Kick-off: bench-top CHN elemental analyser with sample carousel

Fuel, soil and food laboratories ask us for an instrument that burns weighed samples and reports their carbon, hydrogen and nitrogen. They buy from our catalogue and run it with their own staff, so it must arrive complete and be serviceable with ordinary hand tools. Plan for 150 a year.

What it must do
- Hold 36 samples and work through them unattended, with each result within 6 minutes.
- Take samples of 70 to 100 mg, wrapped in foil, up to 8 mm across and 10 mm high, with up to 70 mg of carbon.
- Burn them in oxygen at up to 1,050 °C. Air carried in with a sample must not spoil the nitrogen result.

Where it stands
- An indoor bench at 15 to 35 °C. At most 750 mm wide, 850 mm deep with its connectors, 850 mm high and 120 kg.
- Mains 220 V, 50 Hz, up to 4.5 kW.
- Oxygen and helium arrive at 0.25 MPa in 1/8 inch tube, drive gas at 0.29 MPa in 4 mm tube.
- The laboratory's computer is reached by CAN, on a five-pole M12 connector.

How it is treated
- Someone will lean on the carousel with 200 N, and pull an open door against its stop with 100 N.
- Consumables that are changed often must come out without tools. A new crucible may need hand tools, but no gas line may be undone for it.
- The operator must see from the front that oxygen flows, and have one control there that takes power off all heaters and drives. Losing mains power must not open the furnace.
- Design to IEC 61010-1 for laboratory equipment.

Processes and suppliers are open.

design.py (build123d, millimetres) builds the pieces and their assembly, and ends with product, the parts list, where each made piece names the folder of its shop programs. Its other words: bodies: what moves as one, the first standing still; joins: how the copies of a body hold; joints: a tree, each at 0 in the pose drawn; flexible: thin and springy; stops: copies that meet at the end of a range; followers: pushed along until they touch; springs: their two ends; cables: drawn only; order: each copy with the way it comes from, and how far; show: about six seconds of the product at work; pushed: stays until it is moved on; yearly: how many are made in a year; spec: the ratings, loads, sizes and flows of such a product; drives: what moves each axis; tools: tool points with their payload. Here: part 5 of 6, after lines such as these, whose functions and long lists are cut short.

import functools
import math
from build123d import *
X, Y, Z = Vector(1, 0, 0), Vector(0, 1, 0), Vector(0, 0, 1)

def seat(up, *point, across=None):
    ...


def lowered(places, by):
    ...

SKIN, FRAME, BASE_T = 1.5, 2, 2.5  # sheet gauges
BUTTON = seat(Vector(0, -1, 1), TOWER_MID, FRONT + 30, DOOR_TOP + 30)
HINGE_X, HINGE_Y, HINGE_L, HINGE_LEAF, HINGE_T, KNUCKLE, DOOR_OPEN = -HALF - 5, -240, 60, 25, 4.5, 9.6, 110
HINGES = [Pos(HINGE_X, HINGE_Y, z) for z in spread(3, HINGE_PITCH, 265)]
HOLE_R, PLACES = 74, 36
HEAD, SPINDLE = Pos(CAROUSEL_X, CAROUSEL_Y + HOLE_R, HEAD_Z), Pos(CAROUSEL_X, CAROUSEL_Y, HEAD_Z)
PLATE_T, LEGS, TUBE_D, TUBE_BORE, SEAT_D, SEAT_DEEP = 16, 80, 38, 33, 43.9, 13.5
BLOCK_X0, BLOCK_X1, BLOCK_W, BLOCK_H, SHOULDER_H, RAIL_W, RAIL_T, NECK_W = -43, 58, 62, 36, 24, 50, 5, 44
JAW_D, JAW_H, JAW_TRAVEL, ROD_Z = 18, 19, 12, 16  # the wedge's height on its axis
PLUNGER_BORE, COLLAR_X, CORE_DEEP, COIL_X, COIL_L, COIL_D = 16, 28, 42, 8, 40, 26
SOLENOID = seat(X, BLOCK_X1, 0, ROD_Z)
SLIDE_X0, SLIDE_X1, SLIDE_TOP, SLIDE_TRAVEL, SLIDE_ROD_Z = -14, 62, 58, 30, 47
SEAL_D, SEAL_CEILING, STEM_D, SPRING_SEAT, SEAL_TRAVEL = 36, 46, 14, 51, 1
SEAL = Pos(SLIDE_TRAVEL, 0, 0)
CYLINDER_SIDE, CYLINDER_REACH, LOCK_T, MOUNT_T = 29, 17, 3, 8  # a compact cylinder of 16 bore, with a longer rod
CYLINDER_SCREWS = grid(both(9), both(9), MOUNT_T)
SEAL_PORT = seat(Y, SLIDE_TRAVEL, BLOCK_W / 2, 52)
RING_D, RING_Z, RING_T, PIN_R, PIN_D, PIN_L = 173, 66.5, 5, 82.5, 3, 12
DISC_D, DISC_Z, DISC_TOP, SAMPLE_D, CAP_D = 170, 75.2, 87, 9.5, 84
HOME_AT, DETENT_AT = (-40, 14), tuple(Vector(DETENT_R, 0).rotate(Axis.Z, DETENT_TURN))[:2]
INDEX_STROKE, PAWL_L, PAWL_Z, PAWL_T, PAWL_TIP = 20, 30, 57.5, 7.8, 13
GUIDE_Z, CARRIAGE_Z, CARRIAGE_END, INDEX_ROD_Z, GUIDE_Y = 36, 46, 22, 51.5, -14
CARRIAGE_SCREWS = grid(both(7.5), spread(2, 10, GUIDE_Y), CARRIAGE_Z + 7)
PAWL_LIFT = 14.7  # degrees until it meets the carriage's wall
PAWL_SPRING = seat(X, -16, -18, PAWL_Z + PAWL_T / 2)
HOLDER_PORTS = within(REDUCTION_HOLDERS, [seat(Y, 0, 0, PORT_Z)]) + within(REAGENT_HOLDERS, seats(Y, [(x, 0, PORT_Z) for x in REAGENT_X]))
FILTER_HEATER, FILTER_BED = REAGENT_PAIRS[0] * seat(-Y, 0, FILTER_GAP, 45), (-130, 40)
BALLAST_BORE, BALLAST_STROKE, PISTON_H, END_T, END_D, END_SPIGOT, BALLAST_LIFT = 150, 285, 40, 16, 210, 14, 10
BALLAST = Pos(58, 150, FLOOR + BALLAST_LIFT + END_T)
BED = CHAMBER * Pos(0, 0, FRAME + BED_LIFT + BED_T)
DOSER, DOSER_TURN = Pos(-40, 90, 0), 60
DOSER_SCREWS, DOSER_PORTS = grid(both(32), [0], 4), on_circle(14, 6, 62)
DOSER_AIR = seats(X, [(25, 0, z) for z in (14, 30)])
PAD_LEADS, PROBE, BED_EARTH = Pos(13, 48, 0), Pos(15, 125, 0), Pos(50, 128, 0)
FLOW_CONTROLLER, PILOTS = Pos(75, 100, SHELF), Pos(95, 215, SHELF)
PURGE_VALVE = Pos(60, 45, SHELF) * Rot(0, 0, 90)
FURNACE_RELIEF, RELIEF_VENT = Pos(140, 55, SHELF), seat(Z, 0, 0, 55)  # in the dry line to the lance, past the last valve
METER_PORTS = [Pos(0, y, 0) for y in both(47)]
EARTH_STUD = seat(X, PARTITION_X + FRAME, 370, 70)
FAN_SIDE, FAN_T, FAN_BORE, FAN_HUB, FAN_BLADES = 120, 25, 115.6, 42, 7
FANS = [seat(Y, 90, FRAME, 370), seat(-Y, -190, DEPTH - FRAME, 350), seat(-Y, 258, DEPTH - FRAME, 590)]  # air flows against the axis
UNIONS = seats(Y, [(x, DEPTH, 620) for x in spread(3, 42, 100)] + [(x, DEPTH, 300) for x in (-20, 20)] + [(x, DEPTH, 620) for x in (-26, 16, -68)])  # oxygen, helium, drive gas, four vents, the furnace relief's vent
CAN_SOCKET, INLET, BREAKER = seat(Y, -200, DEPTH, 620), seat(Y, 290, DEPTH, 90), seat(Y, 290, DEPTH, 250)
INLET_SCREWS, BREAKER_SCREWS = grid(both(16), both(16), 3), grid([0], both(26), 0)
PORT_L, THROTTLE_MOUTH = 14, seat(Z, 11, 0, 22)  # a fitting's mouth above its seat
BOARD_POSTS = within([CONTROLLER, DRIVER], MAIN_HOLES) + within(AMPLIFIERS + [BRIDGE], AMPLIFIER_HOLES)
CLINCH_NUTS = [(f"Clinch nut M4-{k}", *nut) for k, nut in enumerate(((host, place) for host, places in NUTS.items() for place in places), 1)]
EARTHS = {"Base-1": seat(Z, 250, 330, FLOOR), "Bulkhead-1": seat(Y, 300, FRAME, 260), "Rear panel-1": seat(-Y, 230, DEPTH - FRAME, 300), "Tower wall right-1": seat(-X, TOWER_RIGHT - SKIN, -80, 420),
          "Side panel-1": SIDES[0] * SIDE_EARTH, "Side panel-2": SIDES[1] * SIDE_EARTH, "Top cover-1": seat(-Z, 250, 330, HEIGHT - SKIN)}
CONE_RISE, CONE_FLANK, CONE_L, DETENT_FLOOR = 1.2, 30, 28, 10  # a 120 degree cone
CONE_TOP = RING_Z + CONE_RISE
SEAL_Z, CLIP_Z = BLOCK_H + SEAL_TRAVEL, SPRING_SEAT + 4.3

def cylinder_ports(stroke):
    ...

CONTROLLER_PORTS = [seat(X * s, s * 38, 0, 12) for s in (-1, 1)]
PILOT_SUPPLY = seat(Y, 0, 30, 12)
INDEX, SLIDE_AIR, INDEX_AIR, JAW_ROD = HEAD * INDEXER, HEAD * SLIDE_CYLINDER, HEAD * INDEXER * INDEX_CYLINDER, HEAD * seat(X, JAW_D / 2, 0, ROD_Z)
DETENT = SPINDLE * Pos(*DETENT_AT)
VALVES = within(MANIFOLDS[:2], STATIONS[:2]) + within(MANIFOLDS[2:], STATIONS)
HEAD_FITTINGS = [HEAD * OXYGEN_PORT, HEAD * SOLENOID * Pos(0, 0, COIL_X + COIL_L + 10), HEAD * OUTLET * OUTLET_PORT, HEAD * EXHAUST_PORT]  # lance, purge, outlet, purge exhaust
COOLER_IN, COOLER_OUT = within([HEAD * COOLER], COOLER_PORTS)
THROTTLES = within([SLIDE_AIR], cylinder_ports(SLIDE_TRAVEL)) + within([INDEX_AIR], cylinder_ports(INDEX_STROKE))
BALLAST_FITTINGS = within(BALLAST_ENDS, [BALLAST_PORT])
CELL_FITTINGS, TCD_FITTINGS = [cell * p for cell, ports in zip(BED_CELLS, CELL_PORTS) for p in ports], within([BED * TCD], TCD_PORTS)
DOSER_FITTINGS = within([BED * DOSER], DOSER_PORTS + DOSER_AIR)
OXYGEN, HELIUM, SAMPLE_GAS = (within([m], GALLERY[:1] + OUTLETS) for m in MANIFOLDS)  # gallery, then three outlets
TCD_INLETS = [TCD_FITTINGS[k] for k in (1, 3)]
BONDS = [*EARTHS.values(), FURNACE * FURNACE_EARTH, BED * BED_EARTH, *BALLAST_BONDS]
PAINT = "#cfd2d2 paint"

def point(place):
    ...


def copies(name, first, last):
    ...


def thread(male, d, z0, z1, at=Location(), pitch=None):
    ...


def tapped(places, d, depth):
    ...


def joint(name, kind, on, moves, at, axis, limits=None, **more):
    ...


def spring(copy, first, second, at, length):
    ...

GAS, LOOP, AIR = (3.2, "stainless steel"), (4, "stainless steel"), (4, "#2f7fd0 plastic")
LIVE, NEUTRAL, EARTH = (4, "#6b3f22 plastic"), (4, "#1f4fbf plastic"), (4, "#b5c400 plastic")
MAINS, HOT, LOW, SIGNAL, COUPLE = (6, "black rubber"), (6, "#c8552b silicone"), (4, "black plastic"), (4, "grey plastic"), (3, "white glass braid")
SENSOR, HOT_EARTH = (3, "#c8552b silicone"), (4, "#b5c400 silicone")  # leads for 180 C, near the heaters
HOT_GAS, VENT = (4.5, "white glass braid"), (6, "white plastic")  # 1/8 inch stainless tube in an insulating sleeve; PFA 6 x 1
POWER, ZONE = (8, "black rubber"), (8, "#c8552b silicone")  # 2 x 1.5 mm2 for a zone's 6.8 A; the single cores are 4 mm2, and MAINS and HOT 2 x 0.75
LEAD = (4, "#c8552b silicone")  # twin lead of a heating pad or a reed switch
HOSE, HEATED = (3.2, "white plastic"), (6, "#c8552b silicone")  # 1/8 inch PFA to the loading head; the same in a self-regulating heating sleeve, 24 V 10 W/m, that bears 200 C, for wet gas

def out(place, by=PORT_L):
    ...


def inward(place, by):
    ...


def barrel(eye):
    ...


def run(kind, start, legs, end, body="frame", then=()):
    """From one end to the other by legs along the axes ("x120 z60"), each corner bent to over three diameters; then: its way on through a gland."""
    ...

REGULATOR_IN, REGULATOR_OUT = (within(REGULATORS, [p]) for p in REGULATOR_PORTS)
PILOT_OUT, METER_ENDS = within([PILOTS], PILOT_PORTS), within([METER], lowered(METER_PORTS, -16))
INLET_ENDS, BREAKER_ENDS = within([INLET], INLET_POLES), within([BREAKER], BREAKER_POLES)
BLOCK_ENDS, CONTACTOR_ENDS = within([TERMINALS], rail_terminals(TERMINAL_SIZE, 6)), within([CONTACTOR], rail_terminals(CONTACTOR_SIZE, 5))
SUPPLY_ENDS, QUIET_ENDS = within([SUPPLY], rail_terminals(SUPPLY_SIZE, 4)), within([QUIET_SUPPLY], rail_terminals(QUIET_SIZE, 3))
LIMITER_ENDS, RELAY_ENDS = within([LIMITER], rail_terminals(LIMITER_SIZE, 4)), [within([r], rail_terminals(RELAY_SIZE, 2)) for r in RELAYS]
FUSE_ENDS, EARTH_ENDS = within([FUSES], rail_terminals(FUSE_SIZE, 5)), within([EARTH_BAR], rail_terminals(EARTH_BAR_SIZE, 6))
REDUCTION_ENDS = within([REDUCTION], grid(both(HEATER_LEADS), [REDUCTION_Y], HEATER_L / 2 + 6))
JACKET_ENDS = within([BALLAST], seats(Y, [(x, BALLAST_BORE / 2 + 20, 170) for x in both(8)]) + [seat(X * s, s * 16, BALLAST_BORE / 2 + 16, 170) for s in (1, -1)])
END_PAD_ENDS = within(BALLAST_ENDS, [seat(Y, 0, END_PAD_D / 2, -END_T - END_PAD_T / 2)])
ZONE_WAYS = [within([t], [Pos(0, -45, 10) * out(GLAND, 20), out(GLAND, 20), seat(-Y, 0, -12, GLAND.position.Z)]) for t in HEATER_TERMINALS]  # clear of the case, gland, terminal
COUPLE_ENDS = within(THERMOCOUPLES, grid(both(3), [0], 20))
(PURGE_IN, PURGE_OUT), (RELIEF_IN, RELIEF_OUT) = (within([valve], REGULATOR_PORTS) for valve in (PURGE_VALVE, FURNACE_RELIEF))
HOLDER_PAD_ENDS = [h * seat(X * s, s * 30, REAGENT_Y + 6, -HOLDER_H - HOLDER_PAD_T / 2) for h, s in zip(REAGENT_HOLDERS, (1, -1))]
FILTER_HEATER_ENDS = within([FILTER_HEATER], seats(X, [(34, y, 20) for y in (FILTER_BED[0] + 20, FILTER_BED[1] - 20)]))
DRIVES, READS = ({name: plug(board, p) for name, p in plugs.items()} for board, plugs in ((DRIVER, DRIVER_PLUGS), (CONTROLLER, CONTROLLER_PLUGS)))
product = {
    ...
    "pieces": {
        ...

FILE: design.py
        "Gland nut": {"bought": "lock nut for a cable gland M16 x 1.5", "material": "brass", "finish": "nickel", "grams": 3, "threads": [thread(False, 16, 0, 3, pitch=1.5)]},
        "Furnace side": {"folder": "furnace_side", "material": "galvanised steel DX51D", "finish": "zinc steel"},
        "Furnace panel": {"folder": "furnace_panel", "material": "galvanised steel DX51D", "finish": "zinc steel"},
        "Pillar M4x10": {"bought": "hexagon standoff M4 x 10, male and female", "material": "stainless steel 304", "finish": "stainless steel", "grams": 3, "threads": [thread(True, 4, 0, -6), thread(False, 4, 10, 3)]},
        "Furnace top": {"folder": "furnace_top", "material": "aluminium 6061-T6", "finish": "aluminium"},
        "Button screw M4x16": {"bought": "ISO7380 M4x16", "finish": "stainless steel"},
        "Thermocouple": {"bought": "duplex type K thermocouple 4.5 x 125, insulated junctions, Inconel 600 sheath for 1150 C, with flange", "material": "Inconel 600", "finish": "stainless steel", "grams": 40},
        "Crucible support": {"bought": "porous ceramic support 31.5 x 18", "grams": 23, "material": "ceramic", "finish": "white"},
        "Crucible": {"bought": "porous ceramic crucible 28 x 45", "grams": 22, "material": "ceramic", "finish": "white"},
        "Hot reagent": {"bought": "calcium oxide pack between quartz wool plugs", "material": "ceramic fibre", "finish": "white", "grams": 117},
        "Pillar M6x20": {"bought": "hexagon standoff M6 x 20, male and female", "material": "stainless steel 304", "finish": "stainless steel", "grams": 12, "threads": [thread(True, 6, 0, -8), thread(False, 6, 20, 5.6)]},
        "Head plate": {"folder": "head_plate", "material": "aluminium 6061-T6", "finish": "aluminium", "threads": tapped([Pos(0, -HOLE_R, 0) * Pos(*HOME_AT)], 12, PLATE_T)},
        "Cap screw M6x20": {"bought": "ISO4762 M6x20", "finish": "stainless steel"},
        "O-ring 38x3.5": {"bought": "ORING 38x3.5", "material": "rubber FKM", "finish": "#6b3a30 rubber"},
        "O-ring 50x2.5": {"bought": "ORING 50x2.5", "material": "rubber FKM", "finish": "#6b3a30 rubber"},
        "Lance holder": {"folder": "lance_holder", "material": "aluminium 6061-T6", "finish": "aluminium"},
        "O-ring 16x2": {"bought": "ORING 16x2", "material": "rubber FKM", "finish": "#6b3a30 rubber"},
        "Lance": {"bought": "quartz lance 16 x 1.5 x 155 with a flared top", "material": "glass", "finish": "clear", "grams": 24},
        "Outlet cap": {"folder": "outlet_cap", "material": "stainless steel 303", "finish": "stainless steel"},
        "Gas cooler": {"folder": "gas_cooler", "material": "aluminium 6061-T6", "finish": "aluminium"},
        "Cap screw M4x25": {"bought": "ISO4762 M4x25", "finish": "stainless steel"},
        "Dowel": {"bought": "ISO2338 4x10", "finish": "stainless steel"},
        "Gland ring": {"bought": "PTFE spacer ring 46.5 x 39 x 6", "material": "PTFE", "finish": "white plastic", "grams": 4},
        "Washer M4": {"bought": "heavy washer DIN 7349 4.3 x 12 x 1.6", "material": "stainless steel 304", "finish": "stainless steel", "grams": 1.2},
        "Captive screw": {"bought": "captive socket screw M5 x 22, waisted shank", "material": "stainless steel 304", "finish": "stainless steel", "grams": 4, "threads": [thread(True, 5, -14, -22)]},
        "Pillar M4x16": {"bought": "hexagon standoff M4 x 16, male and female", "material": "stainless steel 304", "finish": "stainless steel", "grams": 5, "threads": [thread(True, 4, 0, -6), thread(False, 4, 16, 6.4)]},
        "Seal retainer": {"folder": "seal_retainer", "material": "stainless steel 303", "finish": "stainless steel"},
        "Cap screw M4x14": {"bought": "ISO4762 M4x14", "finish": "stainless steel"},
        "Jaw block": {"folder": "jaw_block", "material": "stainless steel 303", "finish": "stainless steel"},
        "Jaw": {"folder": "jaw", "material": "stainless steel 303", "finish": "stainless steel"},
        "Plunger": {"folder": "plunger", "material": "stainless steel 430", "finish": "stainless steel"},
        "Jaw stud": {"bought": "ROD M3x10"},  # set in thread locker, like the spring plug, the hinges' screws and the three under the hub
        "Jaw spring": {"folder": "jaw_spring", "material": "stainless steel 304", "finish": "stainless steel"},
        "Solenoid tube": {"folder": "solenoid_tube", "material": "stainless steel 303", "finish": "stainless steel"},
        "Pole plug": {"folder": "pole_plug", "material": "stainless steel 430", "finish": "stainless steel"},
        "O-ring 13x1.5": {"bought": "ORING 13x1.5", "material": "rubber FKM", "finish": "#6b3a30 rubber"},
        "Cap screw M3x10": {"bought": "ISO4762 M3x10", "finish": "stainless steel"},
        "Cap screw M4x40": {"bought": "ISO4762 M4x40", "finish": "stainless steel"},
        "Slide": {"folder": "slide", "material": "aluminium 6061-T6", "finish": "dark grey", "threads": tapped([seat(X, SLIDE_X1, 0, SLIDE_ROD_Z)], 6, 8)},
        "Seal piston": {"folder": "seal_piston", "material": "stainless steel 303", "finish": "stainless steel"},
        "O-ring 32x2": {"bought": "ORING 32x2", "material": "rubber FKM", "finish": "#6b3a30 rubber"},
        "O-ring 11x1.5": {"bought": "ORING 11x1.5", "material": "rubber FKM", "finish": "#6b3a30 rubber"},
        "O-ring 21.5x2": {"bought": "ORING 21.5x2", "material": "rubber FKM", "finish": "#6b3a30 rubber"},
        "Window": {"bought": "quartz window 10 x 2", "material": "glass", "finish": "clear", "grams": 0.4},
        "Wave spring": {"bought": "crest-to-crest wave spring 19 x 15, free length 7, 20 N/mm", "material": "stainless spring steel 301", "finish": "stainless steel", "grams": 1},  # 54 to 74 N, against 30 N of the rings' friction
        "Stem circlip": {"bought": "shaft circlip DIN 471 14 x 1", "material": "stainless spring steel 301", "finish": "stainless steel", "grams": 1, "flexible": True},
        "Cylinder mount": {"folder": "cylinder_mount", "material": "aluminium 6061-T6", "finish": "aluminium"},
        "Slide cylinder": {"bought": "compact air cylinder 16 x 30, magnetic piston, rod thread M6", "material": "aluminium", "finish": "aluminium", "grams": 100, "threads": tapped(lowered(CYLINDER_SCREWS, MOUNT_T), 4, 8) + tapped(cylinder_ports(SLIDE_TRAVEL), 5, 4.5)},
        "Slide rod": {"bought": "compact air cylinder 16 x 30, magnetic piston, rod thread M6", "material": "stainless steel", "finish": "chrome", "grams": 30, "threads": [thread(True, 6, CYLINDER_REACH, CYLINDER_REACH + 10)]},
        "Nut M6": {"bought": "ISO4035 M6"},
        "Cap screw M4x20": {"bought": "ISO4762 M4x20", "finish": "stainless steel"},
        "Jaw coil": {"bought": "solenoid coil 24 V 36 W at 5% duty, bore 12, with iron jacket", "material": "copper", "finish": "black plastic", "grams": 110},
        "Shaft circlip": {"bought": "shaft circlip DIN 471 12 x 1", "material": "stainless spring steel 301", "finish": "stainless steel", "grams": 1, "flexible": True},
        "Index bracket": {"folder": "index_bracket", "material": "aluminium 6061-T6", "finish": "aluminium"},
        "Guide rail": {"bought": "profile rail and carriage, miniature 9, 90 long", "material": "stainless steel 420", "finish": "stainless steel", "grams": 34},
        "Guide block": {"bought": "profile rail and carriage, miniature 9, 90 long", "material": "stainless steel 420", "finish": "stainless steel", "grams": 16, "threads": tapped(lowered(CARRIAGE_SCREWS, 7), 3, 3.5)},
        "Cap screw M3x8": {"bought": "ISO4762 M3x8", "finish": "stainless steel"},
        "Index cylinder": {"bought": "compact air cylinder 16 x 20, magnetic piston, rod thread M6", "material": "aluminium", "finish": "aluminium", "grams": 90, "threads": tapped(lowered(CYLINDER_SCREWS, MOUNT_T), 4, 8) + tapped(cylinder_ports(INDEX_STROKE), 5, 4.5)},
        "Index rod": {"bought": "compact air cylinder 16 x 20, magnetic piston, rod thread M6", "material": "stainless steel", "finish": "chrome", "grams": 30, "threads": [thread(True, 6, CYLINDER_REACH, CYLINDER_REACH + 10)]},
        "Pawl carriage": {"folder": "pawl_carriage", "material": "aluminium 6061-T6", "finish": "aluminium", "threads": tapped([seat(Y, 0, CARRIAGE_END, INDEX_ROD_Z)], 6, 8)},
        "Pawl": {"folder": "pawl", "material": "stainless steel 420", "finish": "stainless steel"},
        "Pivot screw": {"bought": "shoulder screw 5 x 5, M4, with locking patch", "material": "stainless steel 420", "finish": "stainless steel", "grams": 3, "threads": [thread(True, 4, 0, -7)]},
        "Pawl spring": {"folder": "pawl_spring", "material": "stainless steel 304", "finish": "stainless steel"},
        "Spring plug": {"bought": "ISO4026 M5x4"},
        "Reed switch": {"bought": "reed switch for a cylinder groove, 24 V, with clamp screw and silicone lead", "material": "PA6", "finish": "black plastic", "grams": 4},
        "Throttle": {"bought": "one-way flow control valve M5, meter-out, for 4 mm tube", "material": "brass", "finish": "nickel", "grams": 9, "threads": [thread(True, 5, 0, -4)]},  # set to 50 mm/s, at which the carousel brings 1.4 mJ to a detent that takes 11
        "Bearing housing": {"folder": "bearing_housing", "material": "aluminium 6061-T6", "finish": "aluminium"},
        "Bearing outer ring": {"bought": "BEARING 6001"},
        "Bearing inner ring": {"bought": "BEARING 6001"},
        "Bearing spacer": {"folder": "bearing_spacer", "material": "aluminium 6061-T6", "finish": "aluminium"},
        "Bore circlip": {"bought": "bore circlip DIN 472 28 x 1.2", "material": "stainless spring steel 301", "finish": "stainless steel", "grams": 1, "flexible": True},
        "Spindle": {"folder": "spindle", "material": "stainless steel 303", "finish": "stainless steel", "threads": [thread(False, 5, RING_Z + 9.5, RING_Z - 2.5)]},
        "Spindle pin": {"bought": "ISO2338 3x8", "finish": "stainless steel"},
        "Cap screw M4x16": {"bought": "ISO4762 M4x16", "finish": "stainless steel"},
        "Home sensor": {"bought": "inductive proximity sensor M12 x 1, 10 to 30 V, NPN, normally open, range 2, to 120 C, with silicone lead", "material": "brass", "finish": "nickel", "grams": 35, "threads": [thread(True, 12, -8, RING_Z - 2)]},
        "Panel nut M12": {"bought": "panel nut M12 x 1", "material": "brass", "finish": "nickel", "grams": 3.5, "threads": [thread(False, 12, 0, 3, pitch=1)]},
        "Detent post": {"folder": "detent_post", "material": "aluminium 6061-T6", "finish": "aluminium"},
        "Detent spring": {"folder": "detent_spring", "material": "stainless steel 304", "finish": "stainless steel"},
        "Detent cone": {"folder": "detent_cone", "material": "acetal (POM)", "finish": "white plastic"},
        "Index ring": {"folder": "index_ring", "material": "stainless steel 304", "finish": "stainless steel"},
        "Rim pin": {"bought": "ISO2338 3x12", "finish": "stainless steel"},
        "Centre cap": {"folder": "centre_cap", "material": "stainless steel 303", "finish": "stainless steel"},
        "Cap screw M4x12": {"bought": "ISO4762 M4x12", "finish": "stainless steel"},
        "Drive pin": {"bought": "ISO2338 4x8", "finish": "stainless steel"},
        "Cap screw M5x16": {"bought": "ISO4762 M5x16", "finish": "stainless steel"},
        "Ballast spacer": {"bought": "insulating spacer 20 x 8.4 x 10", "material": "phenolic laminate", "finish": "#8a5a2b plastic", "grams": 4},
        "Ballast end": {"folder": "ballast_end", "material": "aluminium 6061-T6", "finish": "aluminium"},
        "Glass cushion": {"bought": "PTFE washer 160 x 150 x 1", "material": "PTFE", "finish": "white plastic", "grams": 5},
        "O-ring 143x3.5": {"bought": "ORING 143x3.5", "material": "rubber FKM", "finish": "#6b3a30 rubber"},
        "Ballast cylinder": {"bought": "precision bore glass cylinder 150 x 5 x 351, bore ground and honed to H8", "material": "glass", "finish": "clear", "grams": 1910},  # its bore holds 150 within 0.07
        "Ballast heater": {"bought": "insulated silicone heating jacket 230 V 160 W with Pt100 and thermal cut-out", "material": "silicone", "finish": "#c8552b rubber", "grams": 800},
        "End heater": {"bought": "insulated silicone heating pad 164 across, 230 V 120 W, in parallel with the jacket behind its thermal cut-out", "material": "silicone", "finish": "#c8552b rubber", "grams": 100},
        "Return relief": {"bought": "tube fitting M5 with sealing ring and a relief valve set to 0.12 MPa, for 4 mm tube", "material": "brass", "finish": "nickel", "grams": 25, "threads": [thread(True, 5, 0, -4)]},
        "Ballast piston": {"folder": "ballast_piston", "material": "aluminium 6061-T6", "finish": "aluminium"},
        "Tie rod": {"bought": "ROD M8x425"},
        "Lock nut M8": {"bought": "ISO7040 M8"},
        "Washer M8": {"bought": "ISO7089 M8"},
        "Chamber box": {"folder": "chamber_box", "material": "aluminium 5052-H32", "finish": "aluminium"},
        "Floor foam": {"folder": "floor_foam", "material": "foam", "finish": "dark grey foam"},
        "Side foam": {"folder": "side_foam", "material": "foam", "finish": "dark grey foam"},
        "End foam": {"folder": "end_foam", "material": "foam", "finish": "dark grey foam"},
        "Entry foam": {"folder": "entry_foam", "material": "foam", "finish": "dark grey foam"},
        "Front foam": {"folder": "front_foam", "material": "foam", "finish": "dark grey foam"},
        "Chamber spacer": {"bought": "insulating spacer 15 x 5.3 x 25", "material": "phenolic laminate", "finish": "#8a5a2b plastic", "grams": 5},
        "Chamber plate": {"folder": "chamber_plate", "material": "aluminium 6061-T6", "finish": "aluminium"},
        "Infrared cell": {"folder": "infrared_cell", "material": "aluminium 6061-T6", "finish": "gold"},
        "Short infrared cell": {"folder": "short_infrared_cell", "material": "aluminium 6061-T6", "finish": "gold"},
        "O-ring 12x1.5": {"bought": "ORING 12x1.5", "material": "rubber FKM", "finish": "#6b3a30 rubber"},
        "Infrared source": {"bought": "pulsed infrared source 5 V 0.6 W, sealed, with window", "material": "aluminium", "finish": "black", "grams": 25},
        "Water detector": {"bought": "two-channel thermopile infrared detector, filters 2.59 um and 3.91 um for reference, sealed, with window", "material": "aluminium", "finish": "#35608c paint", "grams": 28},
        "Carbon dioxide detector": {"bought": "two-channel thermopile infrared detector, filters 4.26 um and 3.91 um for reference, sealed, with window", "material": "aluminium", "finish": "#b03030 paint", "grams": 28},
        "Conductivity block": {"folder": "conductivity_block", "material": "brass C360", "finish": "brass"},
        "Filament": {"bought": "conductivity filament 32 ohm in a sealed plug M8", "material": "stainless steel 316", "finish": "stainless steel", "grams": 8, "threads": [thread(True, 8, 0, -6)]},
        "Port plug": {"bought": "screw plug M5 with seal", "material": "brass", "finish": "nickel", "grams": 2, "threads": [thread(True, 5, 0, -4)]},
        "Doser body": {"bought": "six-port two-position dosing valve with rotary air actuator", "material": "stainless steel 316", "finish": "stainless steel", "grams": 480, "threads": tapped(DOSER_PORTS + DOSER_AIR, 5, 5)},
        "Doser rotor": {"bought": "six-port two-position dosing valve with rotary air actuator", "material": "stainless steel 316", "finish": "#b03030 paint", "grams": 30},
        "Button screw M4x12": {"bought": "ISO7380 M4x12", "finish": "stainless steel"},
        "Manifold": {"folder": "manifold", "material": "aluminium 6061-T6", "finish": "aluminium"},
        "Gas valve": {"bought": "cartridge solenoid valve 2/2, closed at rest, 24 V 3 W, FKM, M12 x 1 with sealing ring, nose 6", "material": "stainless steel 316", "finish": "black plastic", "grams": 85, "threads": [thread(True, 12, 0, -8)]},
        "O-ring 4.5x1": {"bought": "ORING 4.5x1", "material": "rubber FKM", "finish": "#6b3a30 rubber"},
        "Relief valve": {"bought": "cartridge relief valve set to 0.12 MPa, FKM, cleaned for oxygen, M12 x 1 with sealing ring, nose 6", "material": "stainless steel 316", "finish": "stainless steel", "grams": 40, "threads": [thread(True, 12, 0, -8)]},
        "Purge valve": {"bought": "solenoid valve 2/2, closed at rest, 24 V 3 W, FKM, cleaned for oxygen, for 1/8 inch tube", "material": "stainless steel 316", "finish": "black plastic", "grams": 170},
        "Furnace relief": {"bought": "in-line relief valve, opens at 0.11 MPa and passes 20 L/min at 0.115, FKM, cleaned for oxygen, for 1/8 inch tube, vent for 6 mm tube", "material": "stainless steel 316", "finish": "stainless steel", "grams": 170},
        "Pressure sensor": {"bought": "absolute pressure sensor 0 to 400 kPa, 5 V, M5", "material": "stainless steel 316", "finish": "stainless steel", "grams": 18, "threads": [thread(True, 5, 0, -4)]},
        "Cap screw M4x35": {"bought": "ISO4762 M4x35", "finish": "stainless steel"},
        "Chamber heater": {"bought": "silicone heating pad 160 x 230, 230 V 200 W with thermal cut-out", "material": "silicone", "finish": "#c8552b rubber", "grams": 110},
        "Chamber sensor": {"bought": "Pt100 temperature sensor in a ring lug M4", "material": "copper", "finish": "nickel", "grams": 3},
        "Flow restrictor": {"bought": "sintered flow restrictor M5, 0.2 L/min of helium at 0.1 MPa", "material": "sintered stainless steel", "finish": "stainless steel", "grams": 3, "threads": [thread(True, 5, 0, -4)]},
        "Cap screw M5x45": {"bought": "ISO4762 M5x45", "finish": "stainless steel"},
        "Chamber lid": {"folder": "chamber_lid", "material": "aluminium 5052-H32", "finish": "aluminium"},
        "Lid foam": {"folder": "lid_foam", "material": "foam", "finish": "dark grey foam"},
        "Shelf": {"folder": "shelf", "material": "aluminium 5052-H32", "finish": "aluminium"},
        "Board standoff": {"bought": "STANDOFF M3x12"},
        "Vent filter": {"bought": "sintered vent filter M5", "material": "sintered bronze", "finish": "brass", "grams": 3, "threads": [thread(True, 5, 0, -4)]},
        "Purge orifice": {"bought": "tube fitting M5 with sealing ring and a 0.5 mm orifice, 3.5 L/min at 0.1 MPa", "material": "stainless steel 316", "finish": "stainless steel", "grams": 4, "threads": [thread(True, 5, 0, -4)]},
        "Regulator": {"bought": "precision pressure regulator 0.01 to 0.1 MPa, with a locking knob, cleaned for oxygen, for 1/8 inch tube", "material": "brass", "finish": "nickel", "grams": 330},
        "Drive regulator": {"bought": "precision pressure regulator 0.02 to 0.4 MPa, with back flow and a locking knob, for 4 mm tube", "material": "brass", "finish": "nickel", "grams": 330},
        "Flow controller": {"bought": "mass flow controller for oxygen, 0.5 to 6 L/min, 12 V 3 W", "material": "stainless steel 316", "finish": "#35608c paint", "grams": 750},
        "Pilot valves": {"bought": "valve terminal for 4 mm tube, 24 V, 1 W a coil: a dump valve ahead of three 5/2 valves, two 3/2 valves fed past it, one open at rest and with a pressure switch", "material": "aluminium", "finish": "light grey plastic", "grams": 580},
        "Controller board": {"folder": "controller_board", "material": "FR4", "finish": "green"},
        "Driver board": {"folder": "driver_board", "material": "FR4", "finish": "green"},
        "Amplifier board": {"folder": "amplifier_board", "material": "FR4", "finish": "green"},
        "Bridge board": {"folder": "bridge_board", "material": "FR4", "finish": "green"},
        "Pan screw M3x6": {"bought": "ISO7045 M3x6", "finish": "stainless steel"},
        "Meter bracket": {"folder": "meter_bracket", "material": "galvanised steel DX51D", "finish": "black paint"},
        "Flow meter": {"bought": "variable area flow meter 0.5 to 6 L/min", "material": "acrylic", "finish": "clear", "grams": 85, "threads": [thread(True, 10, 0, 16, p, 1) for p in METER_PORTS]},
        "Float": {"bought": "variable area flow meter 0.5 to 6 L/min", "material": "glass", "finish": "black", "grams": 0.3},
        "Panel nut M10": {"bought": "panel nut M10 x 1", "material": "brass", "finish": "nickel", "grams": 2.3, "threads": [thread(False, 10, 0, 3, pitch=1)]},
        "Rear panel": {"folder": "rear_panel", "material": "steel DC01", "finish": PAINT},
        "Clinch nut M3": {"bought": "CLINCH M3"},
        "Gas union": {"bought": "bulkhead union for 1/8 inch tube, M12 x 1", "material": "stainless steel 316", "finish": "stainless steel", "grams": 24, "threads": [thread(True, 12, 0, -10)]},
        "Drive gas union": {"bought": "bulkhead union for 4 mm tube, M12 x 1", "material": "brass", "finish": "nickel", "grams": 23, "threads": [thread(True, 12, 0, -10)]},
        "Vent union": {"bought": "bulkhead union for 6 mm tube, M12 x 1", "material": "stainless steel 316", "finish": "stainless steel", "grams": 20, "threads": [thread(True, 12, 0, -10)]},
        "Data socket": {"bought": "panel socket M12, 5 pole, A-coded, for CAN", "material": "brass", "finish": "nickel", "grams": 14, "threads": [thread(True, 12, 0, -10)]},
        "Mains inlet": {"bought": "locking mains inlet 250 V 32 A", "material": "PA6 V0", "finish": "#2a56a8 plastic", "grams": 60},
        "Breaker": {"bought": "panel circuit breaker and main switch, 2 pole, 250 V 25 A", "material": "PA6 V0", "finish": "black plastic", "grams": 150, "threads": tapped(lowered(BREAKER_SCREWS, FRAME), 3, 6)},
        "Hinge stile": {"folder": "hinge_stile", "material": "mild steel S235", "finish": "zinc steel"},
        "Button screw M4x10": {"bought": "ISO7380 M4x10", "finish": "stainless steel"},
        "Tower wall right": {"folder": "tower_wall_right", "material": "steel DC01", "finish": PAINT},
        "Tower wall left": {"folder": "tower_wall_left", "material": "steel DC01", "finish": PAINT},
        "Hood": {"folder": "hood", "material": "steel DC01", "finish": PAINT},
        "Button body": {"bought": "panel push button 28 mm, latching, flush, 5 A, red ring lit 24 V", "material": "stainless steel 304", "finish": "chrome", "grams": 45, "threads": [thread(True, 28, 0, -16, pitch=1)]},
        "Button light": {"bought": "panel push button 28 mm, latching, flush, 5 A, red ring lit 24 V", "material": "PC", "finish": "#f01830 plastic", "grams": 1},
        "Button cap": {"bought": "panel push button 28 mm, latching, flush, 5 A, red ring lit 24 V", "material": "stainless steel 304", "finish": "blackened steel", "grams": 6},
        "Panel nut M28": {"bought": "panel nut M28 x 1", "material": "brass", "finish": "nickel", "grams": 6.9, "threads": [thread(False, 28, 0, 3, pitch=1)]},
        "Bay wall left": {"folder": "bay_wall_left", "material": "steel DC01", "finish": PAINT},
        "Bay wall right": {"folder": "bay_wall_right", "material": "steel DC01", "finish": PAINT},
        "Deck ledge": {"folder": "deck_ledge", "material": "galvanised steel DX51D", "finish": "zinc steel"},
        "Deck": {"folder": "deck", "material": "stainless steel 304", "finish": "stainless steel"},
        "Tray stay": {"folder": "tray_stay", "material": "stainless steel 304", "finish": "stainless steel"},
        "Pan screw M3x8": {"bought": "ISO7045 M3x8", "finish": "stainless steel"},
        "Lock nut M3": {"bought": "ISO10511 M3"},
        "Thrust washer": {"bought": "PTFE thrust washer 136 x 126.4 x 0.5", "material": "PTFE", "finish": "white plastic", "grams": 2},
        "Drop tray": {"folder": "drop_tray", "material": "aluminium 6061-T6", "finish": "aluminium"},
        "Tray pin": {"bought": "ISO2338 3x6", "finish": "stainless steel"},
        "Sample disc": {"folder": "sample_disc", "material": "aluminium 6061-T6", "finish": "aluminium"},
        "Side panel": {"folder": "side_panel", "material": "steel DC01", "finish": PAINT},
        "Top cover": {"folder": "top_cover", "material": "steel DC01", "finish": PAINT},
        "Furnace cover": {"folder": "furnace_cover", "material": "PC-ABS V0", "finish": PAINT},
        "Cover post": {"folder": "cover_post", "material": "PC-ABS V0", "finish": "light grey plastic"},
        "Cover magnet": {"bought": "ferrite ring magnet 18 x 8.1 x 3, 5 N", "material": "magnet", "finish": "dark grey", "grams": 3},  # the posts bear the cover; 10 N at one side take it off
        "Door": {"folder": "door", "material": "PC-ABS V0", "finish": PAINT},
        "Finger cup": {"folder": "finger_cup", "material": "PC-ABS V0", "finish": PAINT},
        "Door magnet": {"bought": "ferrite ring magnet 18 x 8.1 x 3, 5 N", "material": "magnet", "finish": "dark grey", "grams": 3},
        "Hinge door leaf": {"bought": "die-cast surface hinge 60 x 50 with a stop at 110 degrees", "material": "zinc", "finish": "black paint", "grams": 42},
        "Hinge fixed leaf": {"bought": "die-cast surface hinge 60 x 50 with a stop at 110 degrees", "material": "zinc", "finish": "black paint", "grams": 55},
        "Door strip": {"folder": "door_strip", "material": "mild steel S235", "finish": "zinc steel"},
        "Countersunk screw M4x12": {"bought": "ISO10642 M4x12", "finish": "stainless steel"},
    },
    "bodies": {
        "frame": ["Base-1"],
        "fan 1": ["Fan rotor-1"],
        "jaw": ["Jaw-1", "Plunger-1", "Jaw stud-1"],
        "slide": ["Slide-1", "Wave spring-1", "Air fitting-1", "Slide rod-1", "Nut M6-1"],
        "seal": ["Seal piston-1", "O-ring 32x2-1", "O-ring 11x1.5-1", "O-ring 21.5x2-1", "Seal retainer-1", "Window-1", "Stem circlip-1"],
        "index": ["Guide block-1", "Index rod-1", "Nut M6-2", "Pawl carriage-1", *copies("Cap screw M3x10", 3, 6), "Pivot screw-1", "Pawl spring-1", "Spring plug-1"],
        "pawl": ["Pawl-1"],
        "carousel": ["Bearing inner ring-1", "Bearing inner ring-2", "Spindle-1", "Spindle pin-1", "Shaft circlip-2", "Index ring-1", *copies("Rim pin", 1, 36), "Centre cap-1", *copies("Cap screw M4x12", 1, 3), *copies("Drive pin", 1, 3), "Cap screw M5x16-1", "Sample disc-1"],
        "detent": ["Detent cone-1"],
        "ballast piston": ["Ballast piston-1", "O-ring 143x3.5-2", "O-ring 143x3.5-3"],
        "doser": ["Doser rotor-1"],
        "fan 2": ["Fan rotor-2"],
        "fan 3": ["Fan rotor-3"],
        "door": ["Door-1", "Finger cup-1", "Cover post-5", "Cover post-6", "Door magnet-1", "Door magnet-2", *copies("Hinge door leaf", 1, 3), "Door strip-1", *copies("Countersunk screw M4x12", 1, 6)],
    },
    "joins": [
        # The tower is TIG welded along the hood's edges and ground flush
        ["Hood-1", "Tower wall left-1", "weld"], ["Hood-1", "Tower wall right-1", "weld"],
        *[[copy, host, "press"] for copy, host, _ in CLINCH_NUTS],
        *[[f"Earth stud-{k}", host, "press"] for k, host in enumerate(EARTHS, 1)],

        *[[c, "Rear panel-1", "press"] for c in copies("Clinch nut M3", 1, 4)], *[[c, "Shelf-1", "press"] for c in copies("Board standoff", 1, len(BOARD_POSTS))],
        *[[c, host, "press"] for c, host in zip(copies("Clinch nut M5", 1, 9), ("Base-1",) * 4 + ("Partition-1", "Bay wall left-1", "Bay wall right-1", "Deck ledge-1", "Deck ledge-1"))],
        *[[f"Cover post-{k}", "Furnace cover-1" if k < 5 else "Door-1", "glue"] for k in range(1, 7)],
        *[[c, f"Cover post-{k}", "glue"] for k, c in enumerate(copies("Cover magnet", 1, 4) + copies("Door magnet", 1, 2), 1)],
        *[[f"Cover magnet-{k}", "Bay wall left-1" if k < 3 else "Bay wall right-1", "magnet"] for k in range(1, 5)],
        ["Finger cup-1", "Door-1", "glue"], ["Window-1", "Seal retainer-1", "glue"], ["Seal retainer-1", "Seal piston-1", "glue"], ["Pole plug-1", "Solenoid tube-1", "solder"],
        *[[c, "Index ring-1", "press"] for c in copies("Rim pin", 1, PLACES)],
        *[[c, "Centre cap-1", "press"] for c in copies("Drive pin", 1, 3)],
        *[[c, "Head plate-1", "press"] for c in copies("Dowel", 1, 4)],
        ["Combustion tube-1", "Tube seat-1", "rests"], ["Tube seat-1", "Furnace pan-1", "rests"], ["Zone divider-1", "Furnace insulation-1", "rests"], ["Zone divider-1", "Furnace insulation-2", "rests"], ["Heater plug-1", "Heater bracket-2", "rests"],
        *[[f"Bearing {side} ring-{k}", host, "press"] for k in (1, 2) for side, host in (("outer", "Bearing housing-1"), ("inner", "Spindle-1"))],
        ["Sample disc-1", "Centre cap-1", "rests"], ["Tray pin-1", "Drop tray-1", "press"], ["Spindle pin-1", "Spindle-1", "press"],
        # The nipples are set in an anaerobic retainer for 230 C, which seals them; the gas presses them onto their shoulders
        *[[f"{end} nipple-{k}", host, "glue"] for e, end in enumerate(("Lower", "Upper"), 1)
          for k, host in enumerate([f"Reduction holder-{e}"] + [f"Reagent holder-{e}"] * 2 + [f"Reagent holder-{e + 2}"] * 2, 1)],
        ["Hot reagent-1", "Crucible support-2", "rests"], *[[f"{n} packing-{k}", f"{n} tube-{k}", "press"] for n in ("Dust filter", "Absorber") for k in (1, 2)],
        *[[c, f"Lower nipple-{k}", "rests"] for k, c in enumerate(["Reduction tube-1", *copies("Dust filter tube", 1, 2), *copies("Absorber tube", 1, 2)], 1)],  # and both O-rings grip them
        ["Lance-1", "Lance holder-1", "rests"], ["Crucible-1", "Crucible support-1", "rests"], *[[c, "Combustion tube-1", "rests"] for c in copies("Crucible support", 1, 2)],
        *[[c, "Mounting rail-1", "clamp"] for c in [*copies("Heater relay", 1, 5), "Heater fuses-1", "Contactor-1", "Terminal block-1"]],
        *[[c, "Mounting rail-2", "clamp"] for c in ("Power supply-1", "Analogue supply-1", "Temperature limiter-1", "Earth terminals-1")],
        *[[f"Reed switch-{k}", "Slide cylinder-1" if k < 3 else "Index cylinder-1", "clamp"] for k in range(1, 5)],
        *[[c, "Chamber box-1", "glue"] for c in ("Floor foam-1", "Side foam-1", "Entry foam-1", "Front foam-1", "End foam-1")],
        ["Lid foam-1", "Chamber lid-1", "glue"], ["Chamber heater-1", "Chamber plate-1", "glue"], ["Ballast heater-1", "Ballast cylinder-1", "glue"],
        ["End heater-1", "Ballast end-1", "glue"], ["End heater-2", "Ballast end-2", "glue"], ["Filter heater-1", "Bulkhead-1", "glue"],
        *[[f"Holder heater-{k}", f"Reagent holder-{k}", "glue"] for k in (1, 2)],
    ],
    "joints": [
        joint("index", "slide", "frame", "index", INDEX_AIR, -Y, [0, INDEX_STROKE]),
        joint("pawl", "hinge", "index", "pawl", INDEX * Pos(0, 0, PAWL_Z + PAWL_T / 2), -Z, [0, PAWL_LIFT]),
        joint("carousel", "hinge", "frame", "carousel", SPINDLE * Pos(0, 0, 34), Z, holds_by=["Detent cone-1", "Index ring-1"]),
        joint("detent", "slide", "frame", "detent", DETENT * Pos(0, 0, 50), -Z, [0, CONE_RISE]),
        joint("slide", "slide", "frame", "slide", SLIDE_AIR, -X, [0, SLIDE_TRAVEL]),
        joint("seal", "slide", "slide", "seal", HEAD * SEAL * Pos(0, 0, SEAL_CEILING), -Z, [0, SEAL_TRAVEL], after={"slide": SLIDE_TRAVEL}),
        joint("jaw", "slide", "frame", "jaw", HEAD * SOLENOID, X, [0, JAW_TRAVEL]),
        joint("ballast", "slide", "frame", "ballast piston", BALLAST, Z, [0, BALLAST_STROKE]),
        joint("doser", "hinge", "frame", "doser", BED * DOSER * Pos(0, 0, 30), Z, [0, DOSER_TURN]),
        joint("door", "hinge", "frame", "door", HINGES[1], -Z, [0, DOOR_OPEN], holds_by="hand"),  # it swings freely, and two magnets keep it shut with 17 N at the recess
        *[joint(f"fan {k + 1}", "hinge", "frame", f"fan {k + 1}", f * Pos(0, 0, 10), Plane(f).z_dir) for k, f in enumerate(FANS)],
    ],
    "stops": [{"joint": "pawl", "at": 0, "between": ["Pawl-1", "Pawl carriage-1"]}, {"joint": "pawl", "at": PAWL_LIFT, "between": ["Pawl-1", "Pawl carriage-1"]},
              {"joint": "door", "at": 0, "between": ["Door magnet-1", "Tower wall right-1"]},
              # 100 N at the door's edge gives each hinge 8 N m: 48 MPa in the strip and 26 in the door's wall
              *[{"joint": "door", "at": DOOR_OPEN, "between": [f"Hinge door leaf-{k}", f"Hinge fixed leaf-{k}"]} for k in (1, 2, 3)]],
    "followers": [
        {"joint": "carousel", "between": ["Rim pin-18", "Pawl-1"], "pushed": True},  # each pin in turn; the next one lifts the pawl on its way back
        {"joint": "detent", "between": ["Detent cone-1", "Index ring-1"], "toward": -1},
    ],
    "springs": [
        spring("Pawl spring-1", "index", "pawl", INDEX * PAWL_SPRING, 14),
        spring("Jaw spring-1", "jaw", "frame", HEAD * seat(X, COLLAR_X, 0, ROD_Z), BLOCK_X1 - 6 - COLLAR_X),
        spring("Detent spring-1", "frame", "detent", DETENT * Pos(0, 0, DETENT_FLOOR), CONE_TOP - CONE_L - DETENT_FLOOR),
        spring("Wave spring-1", "slide", "seal", HEAD * SEAL * Pos(0, 0, SPRING_SEAT), CLIP_Z - SPRING_SEAT),
    ],
    # Drive gas at 0.29 MPa: 58 N from a 16 mm bore, which is 4.8 N m on the pin circle (3.4 rated). With the friction of its flank and guide
    # the detent's 9 N take 0.6 N m at a coefficient of 0.2, 0.9 at 0.3 and 2.0 at 0.42.
    # The ballast's piston needs 150 N: combustion gas lifts it with 210 at 12 kPa, and its own regulator returns it at 83 kPa.
    "drives": [
        {"joint": "index", "by": ["Index cylinder-1", "Index rod-1"], "rated": 41, "peak": 58, "speed": 50},
        {"joint": "slide", "by": ["Slide cylinder-1", "Slide rod-1"], "rated": 41, "peak": 58, "speed": 50},
        {"joint": "seal", "by": ["Slide-1", "Seal piston-1"], "rated": 175, "peak": 250, "speed": 5},
        {"joint": "jaw", "by": ["Jaw coil-1", "Plunger-1"], "rated": 3, "peak": 20, "speed": 60},
        {"joint": "ballast", "by": ["Ballast cylinder-1", "Ballast piston-1"], "rated": 210, "peak": 1460, "speed": 20},
        {"joint": "doser", "by": ["Doser body-1", "Doser rotor-1"], "rated": 1.5, "peak": 2, "speed": 180},
        *[{"joint": f"fan {k}", "by": [f"Fan frame-{k}", f"Fan rotor-{k}"], "rated": 0.008, "peak": 0.016, "speed": 13800} for k in (1, 2, 3)],
    ],
    "tools": [{"on": "Sample disc-1", "at": point(HEAD * Pos(0, 0, DISC_TOP)), "payload_kg": 0.004}],
    "show": [
        *[{"move": {"index": stroke, "pawl": lift}, "seconds": t} for stroke, lift, t in ((INDEX_STROKE, 0, 0.4), (INDEX_STROKE - 2, 7, 0.1), (2, 7, 0.2), (0, 0, 0.1)) * 3],
        {"move": {"slide": SLIDE_TRAVEL}, "seconds": 0.6}, {"move": {"seal": SEAL_TRAVEL}, "seconds": 0.2}, {"move": {"jaw": JAW_TRAVEL}, "seconds": 0.3},
        {"move": {"jaw": 0, "ballast": BALLAST_STROKE, "door": 100, "fan 1": 720, "fan 2": 720, "fan 3": 720}, "seconds": 1.6},
        {"move": {"ballast": 0, "doser": DOSER_TURN, "door": 0}, "seconds": 1.4}, {"move": {"seal": 0, "doser": 0}, "seconds": 0.2}, {"move": {"slide": 0}, "seconds": 0.5},
    ],
    "spec": {
        "size": [690, 740, 720], "grams": 105000, "volts": 220, "watts": 4500,
        # The insulation's figure is that of its outside, where 330 W leave; the reduction heater's is that of its bore, and its outside is at 140
        "hot": {"Furnace heater-1": 1050, "Furnace heater-2": 850, "Furnace insulation-1": 130, "Furnace insulation-2": 130, "Reduction heater-1": 750, "Ballast heater-1": 70, "Chamber heater-1": 70,
                "End heater-1": 70, "End heater-2": 70, "Filter heater-1": 60, "Holder heater-1": 60, "Holder heater-2": 60},
        "loads": [{"in": "Ballast cylinder-1", "bar": 1.2}, {"in": "Combustion tube-1", "bar": 1.2}, {"joint": "door", "newtons": 100}, {"on": "Sample disc-1", "newtons": 200}],
        "flows": [
            {"of": "oxygen", "bar": 1, "in": point(out(HEAD_FITTINGS[0], 10)), "out": point(out(HEAD_FITTINGS[2], 10)), "open": {"slide": SLIDE_TRAVEL, "seal": SEAL_TRAVEL}, "bore": 2},
            {"of": "combustion gas", "bar": 1, "in": point(out(COOLER_IN, 10)), "out": point(out(COOLER_OUT, 10)), "bore": 2},
            *[{"of": "combustion gas", "bar": 0.3, "in": point(out(a, 10)), "out": point(out(b, 10)), "bore": 2} for a, b in (CELL_FITTINGS[:2], CELL_FITTINGS[2:])],
        ],
    },
    # Supply rails
    #   220 V, 25 A: inlet, two-pole breaker, terminals, contactor and fuses on 4 mm2. Through a fuse and a relay each: combustion zone and
    #     afterburner 1500 W (6.8 A, 10 A fuse, 1.5 mm2), reduction 700 W (4 A), ballast 400 W (2.5 A), chamber 200 W (1.6 A). Through the terminals' 4 A
    #     fuse: both supplies. The earth has a screw of its own on the bare partition, which bonds the rails and the earth terminals.
    #     Deck, bay walls and tie rods are bonded by their screws and nuts, on lands masked from the powder; each ballast end has a lead.
    #   24 V, 6 A, from the power supply to the driver board (5.4 A): three fans, always; behind the front button, which so cuts every drive
    #     and heater: eight gas valves, five pilot valves (slide, indexer, doser, seal, ballast), the jaw's coil and five relay inputs, each
    #     on its own transistor; the dump valve, the heated lines and the filters' three pads (46 W); and the contactor's coil, in series with the
    #     temperature limiter. Without power all gas valves shut, the dump valve vents slide, indexer and doser, which stop where they are,
    #     and the seal's valve, open at rest, keeps the furnace shut. The pressure switch on the seal's port is in series with the
    #     slide's coil, so that the slide opens only once the seal has lifted. Leads that a transistor switches end in JST XH plugs,
    #     the fans' in JST PH, and those of the contactor and the heated lines in Micro-Fit 3.0: none fits a socket of another kind.
    #   12 V, 1.25 A, from the analogue supply to the controller board: flow controller, home sensor, two amplifier boards, and the bridge
    #     board, which feeds the four filaments with a steady 83 mA and reads the bridge's diagonal.
    #   5 V, 0.5 A, from each board's regulator: four reed switches, three pressure sensors, two Pt100 and three thermocouples at the
    #     controller; infrared sources and detectors at the amplifiers. The second element of each furnace probe goes to the limiter.
    #     CAN leaves at the rear socket.
    # The looms are tied to each other and at the grommets; ties and the plugs' shells are not drawn
    "cables": [
        # Oxygen: regulator and manifold, then through the jaw chamber as a purge, or by controller, meter and the furnace's relief valve to the lance.
        # Every line to the loading head lies crosswise in a slack loop, so that the head lifts straight off its dowels
        run(GAS, inward(UNIONS[0], 22), "y360 z550 y390 z520 y370", REGULATOR_IN[0]),
        run(GAS, REGULATOR_OUT[0], "y265 z555 x15 z505 x-230 y115 x-205", out(OXYGEN[0])),
        run(HOSE, out(HEAD_FITTINGS[1]), "x325 y-55 x130 y-25 x15 y25 z485 x-150 y55 z515 y70", out(OXYGEN[1])),
        run(GAS, out(OXYGEN[2]), "y60 z545 y100 x-60 z510 x25", FLOW_CONTROLLER * CONTROLLER_PORTS[0]),
        run(GAS, FLOW_CONTROLLER * CONTROLLER_PORTS[1], "x160 z625 x120 y65", METER_ENDS[1]),
        run(GAS, METER_ENDS[0], "y100 x90 z600 x140 z520 y85", RELIEF_IN),
        run(HOSE, out(HEAD_FITTINGS[0]), "y-70 x115 y-40 x10 y55 x-20 z520 y10 x140 y25", RELIEF_OUT),
        # The purge leaves past the waiting sample, by its valve to the rear, and so does what the two relief valves let off
        run(HOSE, out(HEAD_FITTINGS[3]), "y-75 x110 y-45 x-20 y45 z520 x30", PURGE_IN),
        run(GAS, PURGE_OUT, "x105 y80 z585 x15 y360 z620 y385", inward(UNIONS[6], 22)),
        run(GAS, out(OXYGEN[3]), "y55 x-55 z550 y240 x-25 z620 y385", inward(UNIONS[5], 22)),
        run(VENT, FURNACE_RELIEF * RELIEF_VENT, "z620 y200 x-70 y380", inward(UNIONS[7], 22)),
        # Combustion gas, in steel to the cooler and from there heated all the way: two filters, ballast, both infrared cells, dose loop (630 long, 3 bore: 4.5 mL), vent
        run(HOT_GAS, out(HEAD_FITTINGS[2]), "y-85 x30 y-105", out(COOLER_IN)),
        run(HEATED, out(COOLER_OUT), "y-30 z350 x-55 z405 y45 x-95 z70 x-170 y15", out(HOLDER_PORTS[2])),
        run(HEATED, out(HOLDER_PORTS[5]), "y35 x-130 y10", out(HOLDER_PORTS[4])),
        run(HEATED, out(HOLDER_PORTS[3]), "y40 z150 x-210 y275 z85 x-170", out(SAMPLE_GAS[1])),
        run(HEATED, out(SAMPLE_GAS[0]), "y350 z150 y310 x-45 z50 x60 y285", out(BALLAST_FITTINGS[0])),
        run(GAS, out(SAMPLE_GAS[2]), "x-185 y125 z145 x-265 z130", out(CELL_FITTINGS[0])),
        run(GAS, out(CELL_FITTINGS[1]), "z145 y170 x-215 z130", out(CELL_FITTINGS[2])),
        run(GAS, out(CELL_FITTINGS[3]), "z175 y305 x-245 z160", out(DOSER_FITTINGS[3])),
        run(LOOP, out(DOSER_FITTINGS[2]), "z190 y345 x-285 y95 x-255 y295 x-225 z165", out(DOSER_FITTINGS[5])),
        run(GAS, out(DOSER_FITTINGS[4]), "z190 y325 x-85 z160 x-20 z300 y395", inward(UNIONS[3], 22)),
        run(GAS, out(SAMPLE_GAS[3]), "x-180 z155 y260 x20 z300 y395", inward(UNIONS[4], 22)),
        # Helium: reference channel; doser, hot copper, two absorbers, measuring channel
        run(GAS, inward(UNIONS[1], 22), "y380 z590 y410 z520 y370", REGULATOR_IN[1]),
        run(GAS, REGULATOR_OUT[1], "y260 z555 x15 z505 x-220 y200 x-205", out(HELIUM[0])),
        run(GAS, out(HELIUM[1]), "y140 x-180 y45 z145 y150 x-145 z130", out(TCD_INLETS[0])),
        run(GAS, out(HELIUM[2]), "y145 x-45 y250 z175 y305 x-215 z160", out(DOSER_FITTINGS[0])),
        run(GAS, out(DOSER_FITTINGS[1]), "z190 y75 z160 y40 x-280 z55 x-250 y25", out(HOLDER_PORTS[0])),
        run(GAS, out(HOLDER_PORTS[1]), "y40 x-170 z320 y15", out(HOLDER_PORTS[6])),
        run(GAS, out(HOLDER_PORTS[9]), "y30 x-130 y15", out(HOLDER_PORTS[8])),
        run(GAS, out(HOLDER_PORTS[7]), "y40 z175 x-160 y150 x-120 z130", out(TCD_INLETS[1])),
        # Drive gas: slide, indexer, doser, seal piston, and through its regulator the room over the ballast's piston
        run(AIR, inward(UNIONS[2], 22), "y360 z550 y390 z520 y375", REGULATOR_IN[2]),
        run(AIR, REGULATOR_OUT[2], "y290 z550 x95 z510 y260", PILOTS * PILOT_SUPPLY),
        run(AIR, THROTTLES[0] * THROTTLE_MOUTH, "y-80 x120 y-45 x0 y60 x-30 z505 x25 y155 x75 y170", PILOT_OUT[0]),
        run(AIR, THROTTLES[1] * THROTTLE_MOUTH, "y-75 x150 y-35 x215 z400 y95 z555 y220 x75 y155 z520 y170", PILOT_OUT[1]),
        run(AIR, THROTTLES[2] * THROTTLE_MOUTH, "x-40 y35 z505 x30 y150 x90 y165", PILOT_OUT[2]),
        run(AIR, THROTTLES[3] * THROTTLE_MOUTH, "x-25 y50 z515 y125 x90 z550 y155 z520 y170", PILOT_OUT[3]),
        run(AIR, out(DOSER_FITTINGS[6]), "x-85 z155 y270 x-35 z190 y240 z535 y130 x100 z505 y165", PILOT_OUT[4]),
        run(AIR, out(DOSER_FITTINGS[7]), "x-110 z160 x-25 y240 z560 x50 y155 x100 z520 y170", PILOT_OUT[5]),
        run(AIR, out(HEAD * SEAL_PORT), "y-30 x-35 z415 y55 z565 x115 y155 z520 y170", PILOT_OUT[6], "slide"),
        run(AIR, REGULATOR_IN[3], "y195 x45 y155 x130 y175", PILOT_OUT[7]),
        run(AIR, out(BALLAST_FITTINGS[1]), "y300 z490 x-40 y255 z520 y105 x-10 y120", REGULATOR_OUT[3]),
        # Mains: inlet, breaker, terminals, contactor, fuses, relays, heaters; the neutral runs on in the same sheath past each fuse and relay
        run(EARTH, INLET_ENDS[0], "y370 z110 x200 z55 x180", barrel(EARTH_STUD)),
        run(LIVE, INLET_ENDS[1], "y355 z230 y370", BREAKER_ENDS[1]),
        run(NEUTRAL, INLET_ENDS[2], "y355 z230 y370", BREAKER_ENDS[3]),
        run(LIVE, BREAKER_ENDS[0], "y345 x250 y375 x200 z185", BLOCK_ENDS[5]),
        run(NEUTRAL, BREAKER_ENDS[2], "y335 z240 y365 x200 z185", BLOCK_ENDS[4]),
        run(LIVE, BLOCK_ENDS[0], "z225 y280 x235 y315 z210", CONTACTOR_ENDS[4]),
        run(NEUTRAL, BLOCK_ENDS[1], "z220 x265 y305 x235 z205", CONTACTOR_ENDS[3]),
        run(MAINS, BLOCK_ENDS[2], "z280 x265 y105 z305", SUPPLY_ENDS[4]),
        run(MAINS, BLOCK_ENDS[3], "z205 x250 y175 x210 z305", QUIET_ENDS[3]),
        run(LIVE, CONTACTOR_ENDS[0], "z225 x185 y235 x215 y265 z205", FUSE_ENDS[4]),
        run(NEUTRAL, CONTACTOR_ENDS[1], "z225 x265 y250 x215 z210", FUSE_ENDS[3]),
        run(POWER, FUSE_ENDS[9], "z45 y130 x320 y70 x260 z75", RELAY_ENDS[0][3]),
        run(MAINS, FUSE_ENDS[8], "z55 x310 y105 x260 z80", RELAY_ENDS[1][3]),
        run(MAINS, FUSE_ENDS[7], "z60 x305 y135 x260 z80", RELAY_ENDS[2][3]),
        run(MAINS, FUSE_ENDS[6], "z55 x300 y170 x260 z75", RELAY_ENDS[3][3]),
        run(POWER, FUSE_ENDS[5], "z45 x320 y140 x260 y200 z80", RELAY_ENDS[4][3]),
        run(ZONE, RELAY_ENDS[0][0], "z255 y115 x185 y40 z100 x285 y-170 z130", ZONE_WAYS[0][0], then=ZONE_WAYS[0][1:]),
        run(ZONE, RELAY_ENDS[4][0], "z250 x320 z160 y40 x220 z100 y-20 x-40 y-130 z130", ZONE_WAYS[1][0], then=ZONE_WAYS[1][1:]),
        run(HOT, RELAY_ENDS[1][0], "z245 x160 z485 x-225 y45 z540 x-265 y-55 z475 x-215 z390", REDUCTION_ENDS[1]),
        run(HOT, RELAY_ENDS[2][0], "z245 x160 z190 y285 z230 x65 y265", JACKET_ENDS[1]),
        run(LEAD, JACKET_ENDS[2], "x120 z40 y270 x60 y250", END_PAD_ENDS[0]),
        run(LEAD, JACKET_ENDS[3], "x10 z400 y270 z430 x60 y250", END_PAD_ENDS[1]),
        run(HOT, RELAY_ENDS[3][0], "z245 y105 x160 z150 y265 x-175 z95", out(BED * PAD_LEADS, 4)),
        # Earth: base, bulkhead, rear panel, tower, both sides, top, furnace case, chamber plate, both ballast ends
        run(EARTH, EARTH_ENDS[9], "z285 y405 z55 x250 y315 z40", barrel(BONDS[0])),
        run(EARTH, EARTH_ENDS[6], "z320 y145 x300 z275 y10", barrel(BONDS[1])),
        run(EARTH, EARTH_ENDS[10], "z285 x230 y410", barrel(BONDS[2])),
        run(EARTH, EARTH_ENDS[0], "z425 y245 z565 x-220 y5 z535 y-80 z435 x-100", barrel(BONDS[3])),
        run(EARTH, EARTH_ENDS[8], "z295 y210 x320", barrel(BONDS[4])),
        run(EARTH, EARTH_ENDS[1], "z560 y255 x15 z490 x-300 y210 z295 x-320", barrel(BONDS[5])),
        run(EARTH, EARTH_ENDS[4], "z655 y385 x250 y345 z730", barrel(BONDS[6])),
        run(HOT_EARTH, EARTH_ENDS[7], "z300 y15 x230 z395 y-15 x5 y-90 z380", barrel(BONDS[7])),
        run(EARTH, EARTH_ENDS[2], "z420 x230 y245 x180 z560 x-30 z170 y330 x-140 z95", barrel(BONDS[8])),
        run(EARTH, EARTH_ENDS[11], "z290 x230 y130 z245 x150 y55 x75 z80", barrel(BONDS[9])),
        run(EARTH, EARTH_ENDS[5], "z420 x235 z265 y100 x135 y55 z465 x75 z450", barrel(BONDS[10])),
        # 24 V: button, the contactor's coil through the limiter, relays, valves, jaw, fans
        run(LOW, SUPPLY_ENDS[0], "z455 y250 x220 z565 x5 y385 z520", DRIVES["supply"]),
        run(LOW, SUPPLY_ENDS[2], "z450 y235 x220 z430", LIMITER_ENDS[0]),
        run(LOW, inward(BUTTON, 38), "y-10 x-240 z550 y60 x-175 y355 x-10 y385 z520", DRIVES["button"]),
        run(LOW, DRIVES["contactor"], "z565 y255 x220 z430", LIMITER_ENDS[2]),
        run(LOW, LIMITER_ENDS[6], "z220 x265 y295 x235 z205", CONTACTOR_ENDS[2]),
        run(LOW, RELAY_ENDS[0][1], "z235 x225 y150 z470 y235 z580 x5 y350 x-70 y385 z520", DRIVES["relay 1"]),
        run(LOW, RELAY_ENDS[1][1], "z230 x225 y155 z465 y240 z580 x10 y355 x-55 y385 z520", DRIVES["relay 2"]),
        run(LOW, RELAY_ENDS[2][1], "z240 x160 y250 z490 x-10 z545 x-40 y385 z520", DRIVES["relay 3"]),
        run(LOW, RELAY_ENDS[3][1], "z455 y245 x220 z575 x15 y385 x-25 z520", DRIVES["relay 4"]),
        run(LOW, RELAY_ENDS[4][1], "z230 y280 x185 z555 y250 x5 y295 z520", DRIVES["relay 5"]),
        run(LOW, inward(FILTER_HEATER, 8), "y35 x-45 y240 z510 x-125 z550 y335 z535", DRIVES["trace"]),
        run(SENSOR, FILTER_HEATER_ENDS[0], "x-100 z60 x-110", HOLDER_PAD_ENDS[0]),
        run(SENSOR, FILTER_HEATER_ENDS[1], "x-100 z305 x-110", HOLDER_PAD_ENDS[1]),
        run(LOW, out(VALVES[0], 42), "z600 x-180 z535 y220 x-115 y295 z520", DRIVES["valve 1"]),
        run(LOW, out(VALVES[1], 42), "z600 x-155 y295 z535 x-100 z520", DRIVES["valve 2"]),
        run(LOW, out(VALVES[2], 42), "z600 y295 z540 x-85 z520", DRIVES["valve 3"]),
        run(LOW, out(VALVES[3], 42), "z590 x-70 y295 z520", DRIVES["valve 4"]),
        run(LOW, out(VALVES[4], 42), "z170 x-55 y245 z535 y295 z520", DRIVES["valve 5"]),
        run(LOW, out(VALVES[5], 42), "z175 y280 x-50 y250 z535 x-10 y295 x-40 z520", DRIVES["valve 6"]),
        run(LOW, out(VALVES[6], 42), "z195 y280 z165 x-25 y250 z535 y295 z520", DRIVES["valve 7"]),
        run(LOW, out(PURGE_VALVE, 65), "z585 x-10 y295 z520", DRIVES["valve 8"]),
        run(LOW, PILOTS * Pos(0, 20, 58), "z575 x10 y345 z520", DRIVES["pilots"]),
        run(LOW, HEAD * SOLENOID * seat(X, COIL_D / 2, 0, COIL_X + COIL_L - 8), "y-65 x120 y-35 x15 z450 x-60 z420 y245 x-160 z550 y315 x-125 z535", DRIVES["jaw"]),
        run(LOW, FANS[0] * seat(-X, -FAN_SIDE / 2, 0, FAN_T / 2), "x-50 y45 z545 y230 x-115 y385 z520", DRIVES["fan 1"]),
        run(LOW, FANS[1] * seat(X, FAN_SIDE / 2, 0, FAN_T / 2), "x-100 y250 z535 y385 z520", DRIVES["fan 2"]),
        run(LOW, FANS[2] * seat(-Y, 0, -FAN_SIDE / 2, FAN_T / 2), "z500 x180 z560 y260 x-85 y385 z520", DRIVES["fan 3"]),
        # 12 V and signals; the leads of the head's and the carousel's sensors are silicone, and hang clear of the furnace's lid
        run(LOW, QUIET_ENDS[0], "z570 y245 x-175 y385 z520", READS["supply"]),
        run(SIGNAL, DRIVES["link"], "z545 y390 x-170 y355 z520", READS["link"]),
        run(SIGNAL, inward(CAN_SOCKET, 16), "y385 x-230 z535 x-190 z520", READS["CAN"]),
        run(SIGNAL, FLOW_CONTROLLER * Pos(0, 0, 101), "z620 x-55 z550 x-170 y320 z520", READS["flow"]),
        run(COUPLE, COUPLE_ENDS[0], "x320 y-5 z125 x220 y15 z300 y235 z310", LIMITER_ENDS[4]),
